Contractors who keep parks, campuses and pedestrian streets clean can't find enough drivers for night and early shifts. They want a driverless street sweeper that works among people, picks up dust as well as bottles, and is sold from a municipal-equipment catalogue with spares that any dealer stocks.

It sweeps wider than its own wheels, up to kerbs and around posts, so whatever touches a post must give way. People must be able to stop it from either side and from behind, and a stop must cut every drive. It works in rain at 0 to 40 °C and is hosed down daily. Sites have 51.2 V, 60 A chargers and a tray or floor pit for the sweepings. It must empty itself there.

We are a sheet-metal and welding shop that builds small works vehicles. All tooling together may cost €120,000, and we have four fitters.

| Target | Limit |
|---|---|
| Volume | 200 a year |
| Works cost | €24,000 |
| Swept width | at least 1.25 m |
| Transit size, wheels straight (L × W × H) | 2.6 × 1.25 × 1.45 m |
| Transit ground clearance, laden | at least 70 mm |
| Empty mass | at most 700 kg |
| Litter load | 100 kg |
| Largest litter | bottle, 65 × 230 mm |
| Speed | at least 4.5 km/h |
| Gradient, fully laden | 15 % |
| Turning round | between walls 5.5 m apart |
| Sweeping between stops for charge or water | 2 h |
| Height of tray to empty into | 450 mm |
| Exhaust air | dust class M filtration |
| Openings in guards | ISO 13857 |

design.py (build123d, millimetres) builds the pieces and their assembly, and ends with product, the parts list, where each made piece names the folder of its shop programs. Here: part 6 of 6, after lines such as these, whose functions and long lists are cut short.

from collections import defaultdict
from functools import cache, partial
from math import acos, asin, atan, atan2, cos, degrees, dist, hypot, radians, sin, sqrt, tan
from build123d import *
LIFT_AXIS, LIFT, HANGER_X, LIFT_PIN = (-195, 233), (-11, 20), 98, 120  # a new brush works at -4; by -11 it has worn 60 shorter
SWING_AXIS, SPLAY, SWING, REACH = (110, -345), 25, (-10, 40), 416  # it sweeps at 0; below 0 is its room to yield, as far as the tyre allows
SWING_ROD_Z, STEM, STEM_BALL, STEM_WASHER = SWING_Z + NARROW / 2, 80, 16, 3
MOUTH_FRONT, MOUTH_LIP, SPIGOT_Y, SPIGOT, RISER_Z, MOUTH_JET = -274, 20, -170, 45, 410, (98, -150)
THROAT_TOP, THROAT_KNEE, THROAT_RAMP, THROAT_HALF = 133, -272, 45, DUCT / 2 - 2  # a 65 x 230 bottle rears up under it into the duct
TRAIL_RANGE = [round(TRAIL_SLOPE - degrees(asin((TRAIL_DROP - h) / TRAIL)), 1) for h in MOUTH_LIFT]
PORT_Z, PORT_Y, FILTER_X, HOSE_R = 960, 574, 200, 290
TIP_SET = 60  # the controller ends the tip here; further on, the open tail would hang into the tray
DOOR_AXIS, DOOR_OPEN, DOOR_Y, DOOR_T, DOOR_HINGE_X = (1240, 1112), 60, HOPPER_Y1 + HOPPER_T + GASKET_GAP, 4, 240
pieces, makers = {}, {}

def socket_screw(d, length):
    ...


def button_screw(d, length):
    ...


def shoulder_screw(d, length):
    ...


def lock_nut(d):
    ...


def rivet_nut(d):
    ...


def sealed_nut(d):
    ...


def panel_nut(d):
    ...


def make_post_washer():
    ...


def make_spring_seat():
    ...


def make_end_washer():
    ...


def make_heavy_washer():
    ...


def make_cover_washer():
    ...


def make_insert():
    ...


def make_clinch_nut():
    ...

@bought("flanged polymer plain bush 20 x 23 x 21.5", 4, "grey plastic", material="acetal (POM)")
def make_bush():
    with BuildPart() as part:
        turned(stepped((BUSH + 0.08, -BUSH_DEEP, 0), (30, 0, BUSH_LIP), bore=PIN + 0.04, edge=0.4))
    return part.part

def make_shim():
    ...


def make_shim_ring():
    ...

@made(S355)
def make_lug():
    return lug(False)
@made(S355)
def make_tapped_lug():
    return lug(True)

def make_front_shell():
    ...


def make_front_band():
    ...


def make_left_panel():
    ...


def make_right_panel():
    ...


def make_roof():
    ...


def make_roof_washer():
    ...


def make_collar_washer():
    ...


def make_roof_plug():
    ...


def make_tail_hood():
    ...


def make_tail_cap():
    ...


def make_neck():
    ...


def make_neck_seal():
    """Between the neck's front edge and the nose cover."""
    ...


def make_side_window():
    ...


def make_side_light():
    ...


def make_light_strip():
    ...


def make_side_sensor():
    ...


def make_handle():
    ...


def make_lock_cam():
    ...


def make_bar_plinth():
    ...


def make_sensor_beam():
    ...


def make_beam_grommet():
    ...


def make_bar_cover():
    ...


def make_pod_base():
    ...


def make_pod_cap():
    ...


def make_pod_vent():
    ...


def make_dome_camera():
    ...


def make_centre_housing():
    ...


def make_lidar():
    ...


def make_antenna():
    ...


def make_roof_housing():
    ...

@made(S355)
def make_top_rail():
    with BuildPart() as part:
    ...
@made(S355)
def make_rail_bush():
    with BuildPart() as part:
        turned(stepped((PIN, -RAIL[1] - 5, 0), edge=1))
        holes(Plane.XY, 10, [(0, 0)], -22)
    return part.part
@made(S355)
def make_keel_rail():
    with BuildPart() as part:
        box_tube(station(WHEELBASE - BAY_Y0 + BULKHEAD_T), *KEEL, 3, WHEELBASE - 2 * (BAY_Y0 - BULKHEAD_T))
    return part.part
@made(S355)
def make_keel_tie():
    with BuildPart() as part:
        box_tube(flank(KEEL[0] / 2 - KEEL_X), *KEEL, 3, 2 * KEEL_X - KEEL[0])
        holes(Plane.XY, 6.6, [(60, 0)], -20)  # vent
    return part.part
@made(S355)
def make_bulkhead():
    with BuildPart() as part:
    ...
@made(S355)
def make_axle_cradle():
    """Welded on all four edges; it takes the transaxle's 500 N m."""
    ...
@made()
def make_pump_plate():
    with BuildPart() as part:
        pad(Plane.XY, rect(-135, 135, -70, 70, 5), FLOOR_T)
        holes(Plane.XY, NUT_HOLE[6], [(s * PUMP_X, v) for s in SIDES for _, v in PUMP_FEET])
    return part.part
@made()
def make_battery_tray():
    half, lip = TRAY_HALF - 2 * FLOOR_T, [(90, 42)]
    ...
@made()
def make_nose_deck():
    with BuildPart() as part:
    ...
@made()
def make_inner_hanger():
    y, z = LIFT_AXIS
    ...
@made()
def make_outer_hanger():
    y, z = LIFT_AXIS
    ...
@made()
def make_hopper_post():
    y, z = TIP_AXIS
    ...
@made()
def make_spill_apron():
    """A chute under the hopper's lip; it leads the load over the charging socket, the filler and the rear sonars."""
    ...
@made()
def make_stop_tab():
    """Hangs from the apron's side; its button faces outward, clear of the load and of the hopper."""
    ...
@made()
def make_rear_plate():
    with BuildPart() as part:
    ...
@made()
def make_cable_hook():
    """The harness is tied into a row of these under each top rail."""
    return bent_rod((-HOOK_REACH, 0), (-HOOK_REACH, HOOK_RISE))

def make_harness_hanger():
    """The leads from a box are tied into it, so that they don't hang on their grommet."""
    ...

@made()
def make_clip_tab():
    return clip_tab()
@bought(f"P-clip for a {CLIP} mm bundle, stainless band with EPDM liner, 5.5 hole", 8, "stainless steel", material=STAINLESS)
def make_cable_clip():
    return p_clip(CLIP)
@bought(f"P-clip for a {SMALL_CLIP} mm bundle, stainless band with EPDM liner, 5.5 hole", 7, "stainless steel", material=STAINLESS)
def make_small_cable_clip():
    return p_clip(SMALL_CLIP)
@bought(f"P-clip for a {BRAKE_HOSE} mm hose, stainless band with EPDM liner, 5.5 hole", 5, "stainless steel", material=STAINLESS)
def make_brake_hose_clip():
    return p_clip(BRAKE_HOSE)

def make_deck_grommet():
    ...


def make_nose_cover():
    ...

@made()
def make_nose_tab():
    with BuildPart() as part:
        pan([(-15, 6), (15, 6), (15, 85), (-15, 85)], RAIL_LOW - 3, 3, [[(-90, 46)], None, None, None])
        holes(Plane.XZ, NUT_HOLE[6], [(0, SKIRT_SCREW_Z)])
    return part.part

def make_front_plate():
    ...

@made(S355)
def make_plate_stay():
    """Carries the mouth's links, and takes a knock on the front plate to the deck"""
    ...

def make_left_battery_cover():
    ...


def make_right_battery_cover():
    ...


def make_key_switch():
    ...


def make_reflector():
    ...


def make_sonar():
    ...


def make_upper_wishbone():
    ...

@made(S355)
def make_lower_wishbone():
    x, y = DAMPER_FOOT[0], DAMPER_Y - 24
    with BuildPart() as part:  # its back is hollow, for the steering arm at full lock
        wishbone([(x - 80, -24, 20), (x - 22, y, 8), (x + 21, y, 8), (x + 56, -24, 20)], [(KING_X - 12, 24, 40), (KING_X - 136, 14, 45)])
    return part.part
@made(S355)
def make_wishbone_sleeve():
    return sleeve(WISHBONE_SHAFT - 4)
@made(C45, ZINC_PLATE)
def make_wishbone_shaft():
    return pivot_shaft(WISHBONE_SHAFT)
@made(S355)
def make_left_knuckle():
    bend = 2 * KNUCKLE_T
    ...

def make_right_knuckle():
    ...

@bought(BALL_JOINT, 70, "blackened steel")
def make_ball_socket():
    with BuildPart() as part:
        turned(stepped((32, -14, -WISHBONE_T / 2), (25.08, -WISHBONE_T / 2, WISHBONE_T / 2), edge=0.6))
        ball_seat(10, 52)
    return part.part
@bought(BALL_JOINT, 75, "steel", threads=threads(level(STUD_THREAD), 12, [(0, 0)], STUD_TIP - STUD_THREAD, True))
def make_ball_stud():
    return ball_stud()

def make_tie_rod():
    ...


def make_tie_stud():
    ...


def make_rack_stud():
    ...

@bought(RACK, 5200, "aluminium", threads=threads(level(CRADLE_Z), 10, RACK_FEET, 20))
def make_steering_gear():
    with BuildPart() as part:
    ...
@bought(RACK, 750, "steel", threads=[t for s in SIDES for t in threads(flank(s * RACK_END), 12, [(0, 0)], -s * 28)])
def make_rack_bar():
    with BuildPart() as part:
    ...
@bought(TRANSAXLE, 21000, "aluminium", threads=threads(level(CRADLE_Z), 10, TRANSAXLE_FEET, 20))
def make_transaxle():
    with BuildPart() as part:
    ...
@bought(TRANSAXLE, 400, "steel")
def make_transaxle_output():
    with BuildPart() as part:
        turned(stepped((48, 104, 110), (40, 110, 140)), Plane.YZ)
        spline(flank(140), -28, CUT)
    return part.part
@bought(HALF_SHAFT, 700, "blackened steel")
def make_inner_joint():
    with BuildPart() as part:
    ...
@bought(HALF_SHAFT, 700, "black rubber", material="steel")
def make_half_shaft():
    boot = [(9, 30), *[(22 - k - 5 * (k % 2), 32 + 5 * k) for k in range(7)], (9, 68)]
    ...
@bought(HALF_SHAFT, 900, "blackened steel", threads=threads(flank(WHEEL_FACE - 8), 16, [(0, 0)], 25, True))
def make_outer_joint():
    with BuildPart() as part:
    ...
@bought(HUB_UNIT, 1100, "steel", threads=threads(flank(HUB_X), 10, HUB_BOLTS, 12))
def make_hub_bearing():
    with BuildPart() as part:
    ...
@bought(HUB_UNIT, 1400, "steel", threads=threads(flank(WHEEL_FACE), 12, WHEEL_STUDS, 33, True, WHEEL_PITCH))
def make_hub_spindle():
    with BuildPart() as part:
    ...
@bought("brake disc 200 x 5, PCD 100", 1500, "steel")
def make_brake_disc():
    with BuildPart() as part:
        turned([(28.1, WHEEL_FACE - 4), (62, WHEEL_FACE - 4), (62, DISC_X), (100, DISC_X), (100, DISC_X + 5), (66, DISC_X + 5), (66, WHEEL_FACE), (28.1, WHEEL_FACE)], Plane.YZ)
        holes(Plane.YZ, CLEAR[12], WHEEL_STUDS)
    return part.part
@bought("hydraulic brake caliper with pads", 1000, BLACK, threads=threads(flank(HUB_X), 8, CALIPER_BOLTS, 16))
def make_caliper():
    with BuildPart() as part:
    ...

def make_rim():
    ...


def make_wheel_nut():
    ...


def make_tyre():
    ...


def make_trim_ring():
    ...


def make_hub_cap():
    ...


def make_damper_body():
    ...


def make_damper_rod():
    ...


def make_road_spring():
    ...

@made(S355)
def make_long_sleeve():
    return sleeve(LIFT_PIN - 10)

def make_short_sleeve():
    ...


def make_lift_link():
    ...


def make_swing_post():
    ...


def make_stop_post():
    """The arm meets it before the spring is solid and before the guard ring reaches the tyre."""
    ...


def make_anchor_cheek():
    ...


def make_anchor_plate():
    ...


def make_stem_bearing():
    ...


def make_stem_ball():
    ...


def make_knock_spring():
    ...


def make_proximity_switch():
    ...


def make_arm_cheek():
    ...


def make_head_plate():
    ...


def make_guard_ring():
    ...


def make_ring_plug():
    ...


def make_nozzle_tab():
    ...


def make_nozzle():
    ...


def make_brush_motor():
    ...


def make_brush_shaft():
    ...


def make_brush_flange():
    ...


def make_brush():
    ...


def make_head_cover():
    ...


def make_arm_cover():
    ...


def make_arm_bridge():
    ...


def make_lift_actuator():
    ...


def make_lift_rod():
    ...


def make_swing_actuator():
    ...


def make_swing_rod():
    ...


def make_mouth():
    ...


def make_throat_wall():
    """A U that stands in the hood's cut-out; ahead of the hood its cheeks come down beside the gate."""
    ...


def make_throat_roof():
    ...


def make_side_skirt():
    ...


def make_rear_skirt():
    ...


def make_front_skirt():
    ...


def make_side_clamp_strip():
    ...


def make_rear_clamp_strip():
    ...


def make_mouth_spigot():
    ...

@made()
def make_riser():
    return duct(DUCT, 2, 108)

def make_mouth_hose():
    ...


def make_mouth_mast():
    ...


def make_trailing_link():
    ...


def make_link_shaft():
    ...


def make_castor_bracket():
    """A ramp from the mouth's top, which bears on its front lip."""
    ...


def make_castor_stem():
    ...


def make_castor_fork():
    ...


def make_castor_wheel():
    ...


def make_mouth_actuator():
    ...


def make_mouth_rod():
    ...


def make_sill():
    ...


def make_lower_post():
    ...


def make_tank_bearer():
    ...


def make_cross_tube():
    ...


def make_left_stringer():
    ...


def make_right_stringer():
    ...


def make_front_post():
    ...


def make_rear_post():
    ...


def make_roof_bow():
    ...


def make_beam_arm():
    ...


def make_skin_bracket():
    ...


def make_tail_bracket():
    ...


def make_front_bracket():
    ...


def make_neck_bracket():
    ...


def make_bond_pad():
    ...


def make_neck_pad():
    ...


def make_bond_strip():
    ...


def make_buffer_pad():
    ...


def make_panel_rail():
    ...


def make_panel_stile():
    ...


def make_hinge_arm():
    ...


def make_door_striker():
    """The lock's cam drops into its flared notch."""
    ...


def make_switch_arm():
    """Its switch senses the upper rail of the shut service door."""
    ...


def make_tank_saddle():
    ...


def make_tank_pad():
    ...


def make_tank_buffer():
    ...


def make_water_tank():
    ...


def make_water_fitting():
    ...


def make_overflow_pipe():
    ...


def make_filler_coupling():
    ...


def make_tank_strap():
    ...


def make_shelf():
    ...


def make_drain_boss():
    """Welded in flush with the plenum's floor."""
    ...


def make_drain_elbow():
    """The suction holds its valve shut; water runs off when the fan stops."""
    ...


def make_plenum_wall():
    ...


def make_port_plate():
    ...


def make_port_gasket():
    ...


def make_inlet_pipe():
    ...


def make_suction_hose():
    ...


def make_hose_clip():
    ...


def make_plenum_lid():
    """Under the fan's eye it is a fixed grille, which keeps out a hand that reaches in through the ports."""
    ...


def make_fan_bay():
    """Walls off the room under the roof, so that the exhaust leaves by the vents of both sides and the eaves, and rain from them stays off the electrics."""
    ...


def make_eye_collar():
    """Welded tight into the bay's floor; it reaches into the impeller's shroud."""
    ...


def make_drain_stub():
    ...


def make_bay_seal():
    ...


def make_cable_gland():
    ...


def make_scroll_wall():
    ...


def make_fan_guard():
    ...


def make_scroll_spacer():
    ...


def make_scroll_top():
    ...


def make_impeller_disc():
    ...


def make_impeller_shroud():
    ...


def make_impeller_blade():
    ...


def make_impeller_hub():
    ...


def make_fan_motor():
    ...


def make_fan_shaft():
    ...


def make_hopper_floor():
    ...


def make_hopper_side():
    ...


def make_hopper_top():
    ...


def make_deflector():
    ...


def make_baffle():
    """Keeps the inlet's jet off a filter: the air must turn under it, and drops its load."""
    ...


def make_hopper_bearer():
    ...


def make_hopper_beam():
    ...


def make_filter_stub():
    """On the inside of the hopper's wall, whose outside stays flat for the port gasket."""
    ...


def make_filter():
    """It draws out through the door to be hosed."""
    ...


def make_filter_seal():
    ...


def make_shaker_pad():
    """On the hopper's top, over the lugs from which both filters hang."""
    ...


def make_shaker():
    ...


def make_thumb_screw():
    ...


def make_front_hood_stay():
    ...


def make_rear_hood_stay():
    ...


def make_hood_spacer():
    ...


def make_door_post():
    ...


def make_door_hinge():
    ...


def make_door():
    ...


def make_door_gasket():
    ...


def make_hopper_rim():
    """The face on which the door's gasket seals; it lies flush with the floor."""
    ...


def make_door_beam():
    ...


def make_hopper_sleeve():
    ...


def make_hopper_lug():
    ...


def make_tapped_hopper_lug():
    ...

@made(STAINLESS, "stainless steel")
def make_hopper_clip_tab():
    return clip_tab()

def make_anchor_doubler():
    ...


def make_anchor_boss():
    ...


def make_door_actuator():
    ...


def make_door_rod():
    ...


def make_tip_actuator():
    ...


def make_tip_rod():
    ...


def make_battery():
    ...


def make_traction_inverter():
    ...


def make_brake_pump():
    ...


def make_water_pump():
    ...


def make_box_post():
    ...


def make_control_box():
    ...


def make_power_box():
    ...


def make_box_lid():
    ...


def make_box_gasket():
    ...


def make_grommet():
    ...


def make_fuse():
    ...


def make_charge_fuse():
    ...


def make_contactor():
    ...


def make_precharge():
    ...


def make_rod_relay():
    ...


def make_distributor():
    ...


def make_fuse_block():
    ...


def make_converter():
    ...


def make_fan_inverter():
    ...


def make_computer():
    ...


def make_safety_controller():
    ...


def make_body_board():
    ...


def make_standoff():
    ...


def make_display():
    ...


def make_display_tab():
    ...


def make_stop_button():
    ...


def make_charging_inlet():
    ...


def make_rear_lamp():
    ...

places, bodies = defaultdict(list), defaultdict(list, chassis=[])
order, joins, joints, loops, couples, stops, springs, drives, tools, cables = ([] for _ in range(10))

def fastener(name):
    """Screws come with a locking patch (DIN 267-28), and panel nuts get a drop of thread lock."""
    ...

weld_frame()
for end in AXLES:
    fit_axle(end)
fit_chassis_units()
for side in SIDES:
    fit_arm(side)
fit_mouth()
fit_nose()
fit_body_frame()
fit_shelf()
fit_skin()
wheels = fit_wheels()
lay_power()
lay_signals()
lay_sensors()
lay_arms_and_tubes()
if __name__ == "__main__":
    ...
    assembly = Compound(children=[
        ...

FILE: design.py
        *[place * lock_nut(12) for place in places["Nut M12"]],  # Nut M12
        *[place * make_upper_wishbone() for place in places["Upper wishbone"]],  # Upper wishbone
        *[place * make_tie_rod() for place in places["Tie rod"]],  # Tie rod
        *[place * make_tie_stud() for place in places["Tie stud"]],  # Tie stud
        *[place * make_rack_stud() for place in places["Rack stud"]],  # Rack stud
        *[place * make_shim() for place in places["Shim"]],  # Shim
        *[place * socket_screw(10, 25) for place in places["Screw M10x25"]],  # Screw M10x25
        *[place * lock_nut(16) for place in places["Nut M16"]],  # Nut M16
        *[place * make_damper_body() for place in places["Damper body"]],  # Damper body
        *[place * make_damper_rod() for place in places["Damper rod"]],  # Damper rod
        *[place * make_road_spring() for place in places["Road spring"]],  # Road spring
        *[place * shoulder_screw(12, 30) for place in places["Shoulder screw 12x30"]],  # Shoulder screw 12x30
        *[place * make_right_knuckle() for place in places["Right knuckle"]],  # Right knuckle
        *[place * make_traction_inverter() for place in places["Traction inverter"]],  # Traction inverter
        *[place * socket_screw(6, 12) for place in places["Screw M6x12"]],  # Screw M6x12
        *[place * rivet_nut(6) for place in places["Rivet nut M6"]],  # Rivet nut M6
        *[place * make_brake_pump() for place in places["Brake pump"]],  # Brake pump
        *[place * socket_screw(6, 20) for place in places["Screw M6x20"]],  # Screw M6x20
        *[place * make_water_pump() for place in places["Water pump"]],  # Water pump
        *[place * make_sonar() for place in places["Sonar"]],  # Sonar
        *[place * panel_nut(20) for place in places["Panel nut M20"]],  # Panel nut M20
        *[place * make_filler_coupling() for place in places["Filler coupling"]],  # Filler coupling
        *[place * rivet_nut(5) for place in places["Rivet nut M5"]],  # Rivet nut M5
        *[place * make_deck_grommet() for place in places["Deck grommet"]],  # Deck grommet
        *[place * make_charging_inlet() for place in places["Charging inlet"]],  # Charging inlet
        *[place * socket_screw(5, 16) for place in places["Screw M5x16"]],  # Screw M5x16
        *[place * make_lift_link() for place in places["Lift link"]],  # Lift link
        *[place * make_stop_post() for place in places["Stop post"]],  # Stop post
        *[place * make_anchor_cheek() for place in places["Anchor cheek"]],  # Anchor cheek
        *[place * make_anchor_plate() for place in places["Anchor plate"]],  # Anchor plate
        *[place * make_stem_bearing() for place in places["Stem bearing"]],  # Stem bearing
        *[place * make_stem_ball() for place in places["Stem ball"]],  # Stem ball
        *[place * make_spring_seat() for place in places["Spring seat"]],  # Spring seat
        *[place * make_knock_spring() for place in places["Knock spring"]],  # Knock spring
        *[place * shoulder_screw(12, STEM) for place in places["Shoulder screw 12x80"]],  # Shoulder screw 12x80
        *[place * make_proximity_switch() for place in places["Proximity switch"]],  # Proximity switch
        *[place * make_swing_post() for place in places["Swing post"]],  # Swing post
        *[place * make_post_washer() for place in places["Post washer"]],  # Post washer
        *[place * make_short_sleeve() for place in places["Short sleeve"]],  # Short sleeve
        *[place * make_arm_cheek() for place in places["Arm cheek"]],  # Arm cheek
        *[place * make_arm_bridge() for place in places["Arm bridge"]],  # Arm bridge
        *[place * make_head_plate() for place in places["Head plate"]],  # Head plate
        *[place * make_guard_ring() for place in places["Guard ring"]],  # Guard ring
        *[place * make_ring_plug() for place in places["Ring plug"]],  # Ring plug
        *[place * make_nozzle_tab() for place in places["Nozzle tab"]],  # Nozzle tab
        *[place * make_nozzle() for place in places["Nozzle"]],  # Nozzle
        *[place * panel_nut(12) for place in places["Panel nut M12"]],  # Panel nut M12
        *[place * make_brush_motor() for place in places["Brush motor"]],  # Brush motor
        *[place * make_brush_shaft() for place in places["Brush shaft"]],  # Brush shaft
        *[place * make_brush_flange() for place in places["Brush flange"]],  # Brush flange
        *[place * make_end_washer() for place in places["End washer"]],  # End washer
        *[place * make_swing_actuator() for place in places["Swing actuator"]],  # Swing actuator
        *[place * make_swing_rod() for place in places["Swing rod"]],  # Swing rod
        *[place * shoulder_screw(12, 16) for place in places["Shoulder screw 12x16"]],  # Shoulder screw 12x16
        *[place * make_arm_cover() for place in places["Arm cover"]],  # Arm cover
        *[place * button_screw(5, 10) for place in places["Button screw M5x10"]],  # Button screw M5x10
        *[place * make_head_cover() for place in places["Head cover"]],  # Head cover
        *[place * make_cover_washer() for place in places["Cover washer"]],  # Cover washer
        *[place * make_lift_actuator() for place in places["Lift actuator"]],  # Lift actuator
        *[place * make_lift_rod() for place in places["Lift rod"]],  # Lift rod
        *[place * shoulder_screw(20, 120) for place in places["Shoulder screw 20x120"]],  # Shoulder screw 20x120
        *[place * make_mouth() for place in places["Mouth"]],  # Mouth
        *[place * make_throat_wall() for place in places["Throat wall"]],  # Throat wall
        *[place * make_throat_roof() for place in places["Throat roof"]],  # Throat roof
        *[place * make_mouth_spigot() for place in places["Mouth spigot"]],  # Mouth spigot
        *[place * make_castor_bracket() for place in places["Castor bracket"]],  # Castor bracket
        *[place * make_mouth_mast() for place in places["Mouth mast"]],  # Mouth mast
        *[place * make_front_skirt() for place in places["Front skirt"]],  # Front skirt
        *[place * lock_nut(6) for place in places["Nut M6"]],  # Nut M6
        *[place * make_trailing_link() for place in places["Trailing link"]],  # Trailing link
        *[place * make_link_shaft() for place in places["Link shaft"]],  # Link shaft
        *[place * make_mouth_hose() for place in places["Mouth hose"]],  # Mouth hose
        *[place * make_castor_stem() for place in places["Castor stem"]],  # Castor stem
        *[place * make_castor_fork() for place in places["Castor fork"]],  # Castor fork
        *[place * make_castor_wheel() for place in places["Castor wheel"]],  # Castor wheel
        *[place * button_screw(6, 18) for place in places["Button screw M6x18"]],  # Button screw M6x18
        *[place * make_side_skirt() for place in places["Side skirt"]],  # Side skirt
        *[place * make_side_clamp_strip() for place in places["Side clamp strip"]],  # Side clamp strip
        *[place * button_screw(5, 16) for place in places["Button screw M5x16"]],  # Button screw M5x16
        *[place * make_rear_skirt() for place in places["Rear skirt"]],  # Rear skirt
        *[place * make_rear_clamp_strip() for place in places["Rear clamp strip"]],  # Rear clamp strip
        *[place * make_mouth_actuator() for place in places["Mouth actuator"]],  # Mouth actuator
        *[place * make_mouth_rod() for place in places["Mouth rod"]],  # Mouth rod
        *[place * make_neck() for place in places["Neck"]],  # Neck
        *[place * make_side_sensor() for place in places["Side sensor"]],  # Side sensor
        *[place * make_neck_bracket() for place in places["Neck bracket"]],  # Neck bracket
        *[place * make_neck_pad() for place in places["Neck pad"]],  # Neck pad
        *[place * make_heavy_washer() for place in places["Heavy washer"]],  # Heavy washer
        *[place * make_neck_seal() for place in places["Neck seal"]],  # Neck seal
        *[place * button_screw(6, 16) for place in places["Button screw M6x16"]],  # Button screw M6x16
        *[place * make_nose_cover() for place in places["Nose cover"]],  # Nose cover
        *[place * make_clinch_nut() for place in places["Clinch nut"]],  # Clinch nut
        *[place * make_front_plate() for place in places["Front plate"]],  # Front plate
        *[place * button_screw(6, 8) for place in places["Button screw M6x8"]],  # Button screw M6x8
        *[place * socket_screw(5, 12) for place in places["Screw M5x12"]],  # Screw M5x12
        *[place * make_sill() for place in places["Sill"]],  # Sill
        *[place * make_tank_bearer() for place in places["Tank bearer"]],  # Tank bearer
        *[place * make_tank_saddle() for place in places["Tank saddle"]],  # Tank saddle
        *[place * make_lower_post() for place in places["Lower post"]],  # Lower post
        *[place * make_cross_tube() for place in places["Cross tube"]],  # Cross tube
        *[place * make_left_stringer() for place in places["Left stringer"]],  # Left stringer
        *[place * make_right_stringer() for place in places["Right stringer"]],  # Right stringer
        *[place * make_front_post() for place in places["Front post"]],  # Front post
        *[place * make_roof_bow() for place in places["Roof bow"]],  # Roof bow
        *[place * make_rear_post() for place in places["Rear post"]],  # Rear post
        *[place * make_beam_arm() for place in places["Beam arm"]],  # Beam arm
        *[place * make_hinge_arm() for place in places["Hinge arm"]],  # Hinge arm
        *[place * make_door_striker() for place in places["Door striker"]],  # Door striker
        *[place * make_switch_arm() for place in places["Switch arm"]],  # Switch arm
        *[place * make_harness_hanger() for place in places["Harness hanger"]],  # Harness hanger
        *[place * make_tank_pad() for place in places["Tank pad"]],  # Tank pad
        *[place * make_tank_buffer() for place in places["Tank buffer"]],  # Tank buffer
        *[place * make_battery() for place in places["Battery"]],  # Battery
        *[place * make_charge_fuse() for place in places["Charge fuse"]],  # Charge fuse
        *[place * make_water_tank() for place in places["Water tank"]],  # Water tank
        *[place * make_water_fitting() for place in places["Water fitting"]],  # Water fitting

        *[place * make_overflow_pipe() for place in places["Overflow pipe"]],  # Overflow pipe
        *[place * make_tank_strap() for place in places["Tank strap"]],  # Tank strap
        *[place * make_left_battery_cover() for place in places["Left battery cover"]],  # Left battery cover
        *[place * make_key_switch() for place in places["Key switch"]],  # Key switch
        *[place * make_reflector() for place in places["Reflector"]],  # Reflector
        *[place * make_right_battery_cover() for place in places["Right battery cover"]],  # Right battery cover
        *[place * make_shelf() for place in places["Shelf"]],  # Shelf
        *[place * make_drain_boss() for place in places["Drain boss"]],  # Drain boss
        *[place * make_drain_elbow() for place in places["Drain elbow"]],  # Drain elbow
        *[place * sealed_nut(5) for place in places["Sealed nut M5"]],  # Sealed nut M5
        *[place * sealed_nut(6) for place in places["Sealed nut M6"]],  # Sealed nut M6
        *[place * make_plenum_wall() for place in places["Plenum wall"]],  # Plenum wall
        *[place * make_port_plate() for place in places["Port plate"]],  # Port plate
        *[place * make_inlet_pipe() for place in places["Inlet pipe"]],  # Inlet pipe
        *[place * make_plenum_lid() for place in places["Plenum lid"]],  # Plenum lid
        *[place * make_display_tab() for place in places["Display tab"]],  # Display tab
        *[place * make_port_gasket() for place in places["Port gasket"]],  # Port gasket
        *[place * make_display() for place in places["Display"]],  # Display
        *[place * make_control_box() for place in places["Control box"]],  # Control box
        *[place * make_grommet() for place in places["Grommet"]],  # Grommet
        *[place * make_standoff() for place in places["Standoff"]],  # Standoff
        *[place * make_body_board() for place in places["Body board"]],  # Body board
        *[place * socket_screw(3, 8) for place in places["Screw M3x8"]],  # Screw M3x8
        *[place * make_safety_controller() for place in places["Safety controller"]],  # Safety controller
        *[place * make_computer() for place in places["Computer"]],  # Computer
        *[place * make_box_lid() for place in places["Box lid"]],  # Box lid
        *[place * make_box_post() for place in places["Box post"]],  # Box post
        *[place * make_box_gasket() for place in places["Box gasket"]],  # Box gasket
        *[place * make_power_box() for place in places["Power box"]],  # Power box
        *[place * make_fuse() for place in places["Fuse"]],  # Fuse
        *[place * make_contactor() for place in places["Contactor"]],  # Contactor
        *[place * make_precharge() for place in places["Precharge"]],  # Precharge
        *[place * make_rod_relay() for place in places["Rod relay"]],  # Rod relay
        *[place * make_distributor() for place in places["Distributor"]],  # Distributor
        *[place * make_fuse_block() for place in places["Fuse block"]],  # Fuse block
        *[place * make_converter() for place in places["Converter"]],  # Converter
        *[place * make_fan_inverter() for place in places["Fan inverter"]],  # Fan inverter
        *[place * make_suction_hose() for place in places["Suction hose"]],  # Suction hose
        *[place * make_hose_clip() for place in places["Hose clip"]],  # Hose clip
        *[place * make_scroll_top() for place in places["Scroll top"]],  # Scroll top
        *[place * make_scroll_spacer() for place in places["Scroll spacer"]],  # Scroll spacer
        *[place * make_scroll_wall() for place in places["Scroll wall"]],  # Scroll wall
        *[place * make_fan_guard() for place in places["Fan guard"]],  # Fan guard
        *[place * make_fan_bay() for place in places["Fan bay"]],  # Fan bay
        *[place * make_eye_collar() for place in places["Eye collar"]],  # Eye collar
        *[place * make_drain_stub() for place in places["Drain stub"]],  # Drain stub
        *[place * make_cable_gland() for place in places["Cable gland"]],  # Cable gland
        *[place * make_bay_seal() for place in places["Bay seal"]],  # Bay seal
        *[place * make_fan_motor() for place in places["Fan motor"]],  # Fan motor
        *[place * make_fan_shaft() for place in places["Fan shaft"]],  # Fan shaft
        *[place * button_screw(8, 16) for place in places["Button screw M8x16"]],  # Button screw M8x16
        *[place * make_impeller_disc() for place in places["Impeller disc"]],  # Impeller disc
        *[place * make_impeller_hub() for place in places["Impeller hub"]],  # Impeller hub
        *[place * make_impeller_blade() for place in places["Impeller blade"]],  # Impeller blade
        *[place * make_impeller_shroud() for place in places["Impeller shroud"]],  # Impeller shroud
        *[place * socket_screw(6, 120) for place in places["Screw M6x120"]],  # Screw M6x120
        *[place * make_skin_bracket() for place in places["Skin bracket"]],  # Skin bracket
        *[place * make_tail_bracket() for place in places["Tail bracket"]],  # Tail bracket
        *[place * make_front_bracket() for place in places["Front bracket"]],  # Front bracket
        *[place * make_hopper_floor() for place in places["Hopper floor"]],  # Hopper floor
        *[place * make_hopper_side() for place in places["Hopper side"]],  # Hopper side
        *[place * make_hopper_top() for place in places["Hopper top"]],  # Hopper top
        *[place * make_deflector() for place in places["Deflector"]],  # Deflector
        *[place * make_baffle() for place in places["Baffle"]],  # Baffle
        *[place * make_hopper_bearer() for place in places["Hopper bearer"]],  # Hopper bearer
        *[place * make_hopper_sleeve() for place in places["Hopper sleeve"]],  # Hopper sleeve
        *[place * make_hopper_beam() for place in places["Hopper beam"]],  # Hopper beam
        *[place * make_tapped_hopper_lug() for place in places["Tapped hopper lug"]],  # Tapped hopper lug
        *[place * make_hopper_lug() for place in places["Hopper lug"]],  # Hopper lug
        *[place * make_anchor_doubler() for place in places["Anchor doubler"]],  # Anchor doubler
        *[place * make_anchor_boss() for place in places["Anchor boss"]],  # Anchor boss
        *[place * make_hopper_rim() for place in places["Hopper rim"]],  # Hopper rim
        *[place * make_front_hood_stay() for place in places["Front hood stay"]],  # Front hood stay
        *[place * make_rear_hood_stay() for place in places["Rear hood stay"]],  # Rear hood stay
        *[place * make_door_post() for place in places["Door post"]],  # Door post
        *[place * make_filter() for place in places["Filter"]],  # Filter
        *[place * make_filter_seal() for place in places["Filter seal"]],  # Filter seal
        *[place * make_filter_stub() for place in places["Filter stub"]],  # Filter stub
        *[place * make_shaker_pad() for place in places["Shaker pad"]],  # Shaker pad
        *[place * make_shaker() for place in places["Shaker"]],  # Shaker
        *[place * make_thumb_screw() for place in places["Thumb screw"]],  # Thumb screw
        *[place * make_door() for place in places["Door"]],  # Door
        *[place * make_door_beam() for place in places["Door beam"]],  # Door beam
        *[place * make_door_hinge() for place in places["Door hinge"]],  # Door hinge
        *[place * make_door_gasket() for place in places["Door gasket"]],  # Door gasket
        *[place * make_door_actuator() for place in places["Door actuator"]],  # Door actuator
        *[place * make_door_rod() for place in places["Door rod"]],  # Door rod
        *[place * make_tip_actuator() for place in places["Tip actuator"]],  # Tip actuator
        *[place * make_tip_rod() for place in places["Tip rod"]],  # Tip rod
        *[place * make_shim_ring() for place in places["Shim ring"]],  # Shim ring
        *[place * shoulder_screw(20, 60) for place in places["Shoulder screw 20x60"]],  # Shoulder screw 20x60
        *[place * make_tail_cap() for place in places["Tail cap"]],  # Tail cap
        *[place * make_stop_button() for place in places["Stop button"]],  # Stop button
        *[place * panel_nut(22) for place in places["Panel nut M22"]],  # Panel nut M22
        *[place * make_rear_lamp() for place in places["Rear lamp"]],  # Rear lamp
        *[place * make_hood_spacer() for place in places["Hood spacer"]],  # Hood spacer
        *[place * make_tail_hood() for place in places["Tail hood"]],  # Tail hood
        *[place * make_lidar() for place in places["Lidar"]],  # Lidar
        *[place * make_roof_housing() for place in places["Roof housing"]],  # Roof housing
        *[place * button_screw(5, 25) for place in places["Button screw M5x25"]],  # Button screw M5x25
        *[place * make_front_shell() for place in places["Front shell"]],  # Front shell
        *[place * make_front_band() for place in places["Front band"]],  # Front band
        *[place * make_light_strip() for place in places["Light strip"]],  # Light strip
        *[place * make_bar_plinth() for place in places["Bar plinth"]],  # Bar plinth
        *[place * make_left_panel() for place in places["Left panel"]],  # Left panel
        *[place * make_side_window() for place in places["Side window"]],  # Side window
        *[place * make_side_light() for place in places["Side light"]],  # Side light
        *[place * make_handle() for place in places["Handle"]],  # Handle
        *[place * make_lock_cam() for place in places["Lock cam"]],  # Lock cam
        *[place * make_panel_rail() for place in places["Panel rail"]],  # Panel rail
        *[place * make_panel_stile() for place in places["Panel stile"]],  # Panel stile
        *[place * make_bond_strip() for place in places["Bond strip"]],  # Bond strip
        *[place * make_bond_pad() for place in places["Bond pad"]],  # Bond pad
        *[place * make_buffer_pad() for place in places["Buffer pad"]],  # Buffer pad
        *[place * make_right_panel() for place in places["Right panel"]],  # Right panel
        *[place * make_sensor_beam() for place in places["Sensor beam"]],  # Sensor beam
        *[place * make_beam_grommet() for place in places["Beam grommet"]],  # Beam grommet
        *[place * make_centre_housing() for place in places["Centre housing"]],  # Centre housing
        *[place * make_insert() for place in places["Insert"]],  # Insert
        *[place * make_antenna() for place in places["Antenna"]],  # Antenna
        *[place * panel_nut(16) for place in places["Panel nut M16"]],  # Panel nut M16
        *[place * make_pod_base() for place in places["Pod base"]],  # Pod base
        *[place * make_dome_camera() for place in places["Dome camera"]],  # Dome camera
        *[place * panel_nut(36) for place in places["Panel nut M36"]],  # Panel nut M36
        *[place * make_pod_cap() for place in places["Pod cap"]],  # Pod cap
        *[place * make_pod_vent() for place in places["Pod vent"]],  # Pod vent
        *[place * make_roof() for place in places["Roof"]],  # Roof
        *[place * make_roof_plug() for place in places["Roof plug"]],  # Roof plug
        *[place * make_roof_washer() for place in places["Roof washer"]],  # Roof washer
        *[place * make_collar_washer() for place in places["Collar washer"]],  # Collar washer
        *[place * button_screw(6, 16) for place in places["Black screw M6x16"]],  # Black screw M6x16
        *[place * make_bar_cover() for place in places["Bar cover"]],  # Bar cover
        *[place * button_screw(5, 16) for place in places["Black screw M5x16"]],  # Black screw M5x16
        *[place * make_rim() for place in places["Rim"]],  # Rim
        *[place * make_tyre() for place in places["Tyre"]],  # Tyre
        *[place * make_trim_ring() for place in places["Trim ring"]],  # Trim ring
        *[place * make_wheel_nut() for place in places["Wheel nut"]],  # Wheel nut
        *[place * make_hub_cap() for place in places["Hub cap"]],  # Hub cap
        *[place * make_brush() for place in places["Brush"]],  # Brush
        *[place * socket_screw(8, 25) for place in places["Screw M8x25"]],  # Screw M8x25
    ])
    each = lambda move, value: {f"{side} {move}": value for side in ("left", "right")}
    product = {
        "name": "Driverless street sweeper",
        "yearly": 200,
        "pieces": {name: pieces.get(name) or fastener(name) for name in places},
        "bodies": bodies, "joins": joins, "joints": joints, "loops": loops, "couples": couples, "stops": stops, "springs": springs,
        "slings": [["Mouth hose-1", "chassis", "mouth"]], "drives": drives, "tools": tools, "order": order,
        "rolls": {"along": [0, -1, 0], "wheels": wheels},
        # 51.2 V, 200 A: battery, 35 mm2 cores, fuse, twin contactor, distributor. From its fused ways 16 mm2 cores to both traction inverters (60 A peak each;
        #   three more and a lead for encoder and brake go on to each transaxle), 10 mm2 to the fan inverter (50 A), and power-and-CAN leads to both racks (15 A)
        #   and both brush motors (8 A). The converter's way (30 A) is fed ahead of the contactor. Charging: socket, 16 mm2 cores, 80 A fuse, battery.
        # Start: the precharge unit bridges the open contactor (2.3 A); the safety controller closes that once the inverters report 90 % of the battery's volts.
        # 24 V, 25 A: converter, fuse block. Safety controller, which drives all coils and, whenever the fan has stopped, the filter shaker (1.3 A); body board (10 A), whose switches drive the water pump, the lights and
        #   the rear lamps; and through the rod relay the tipping actuator (12 A) and the board's bridges for the lift, swing, mouth and door rods (3 A, two at a time).
        # 12 V, 30 A: converter, fuse block. Brake unit (17 A); computer (5 A), which feeds lidars, cameras, antenna, display and ultrasonic sensors by their own leads.
        # CAN, from the safety controller: to the board; to the distributor, and on to racks, brush motors and fan inverter; to the tipping actuator;
        #   and along the chassis to traction inverters, brake unit and battery.
        # Stop: six mushroom buttons and the switches of both service doors lie on two channels of the safety controller, which drops contactor, precharge and rod relay and reads their
        #   mirror contacts. Every drive is then dead and the transaxles' spring brakes close; lights, brake unit and computer stay on. The end switches of the door
        #   and tipping rods reach it by their own leads and bar travel and fan while the hopper is open; the hopper moves only while the remote's button is held, and tips no further than 60 degrees.
        #   Either key switch opens the battery's isolator. An arm's knock switch brakes the machine after 2 degrees of yield; within 1 m of anything that
        #   the lidars see it drives at 0.4 m/s, and so stands in the 8 degrees that are left. It folds both arms before it reverses.
        # Heat: the fins of fan inverter (90 W), computer (60 W) and converter (30 W) stand in the filtered air, 20 K over it at most; the fan idles for them in transit.
        #   With the hopper tipped they are hosed through the ports, which lie in line with them.
        "cables": cables,
        "carries": [{"on": ["Hopper floor-1"], "newtons": 1000}, {"on": ["Tank bearer-1", "Tank bearer-2"], "newtons": 700}],
        "show": [
            {"move": {"roll": 600, **each("brush", 900), "fan": 3600}, "seconds": 2, "steady": True},
            {"move": {"front steering": 38, "rear steering": -38, **each("brush", 1440), "fan": 5400}, "seconds": 1},
            {"move": {"front steering": 0, "rear steering": 0, **each("arm swing", SWING[1]), **each("brush", 1800)}, "seconds": 1},
            {"move": each("arm lift", LIFT[1]), "seconds": 0.8},
            {"move": {"mouth lift": TRAIL_RANGE[1], "hopper door": DOOR_OPEN, "hopper tip": 0}, "seconds": 0.8},
            {"move": {"hopper tip": TIP_SET}, "seconds": 1.4},
        ],

        "spec": {"grams": 610000,
                 "volts": 51.2, "flows": [{"of": "air", "bar": 0.03, "in": [0, SPIGOT_Y, THROAT_TOP + 20], "out": [0, PORT_Y - 20, PORT_Z], "bore": 130}]},
    }
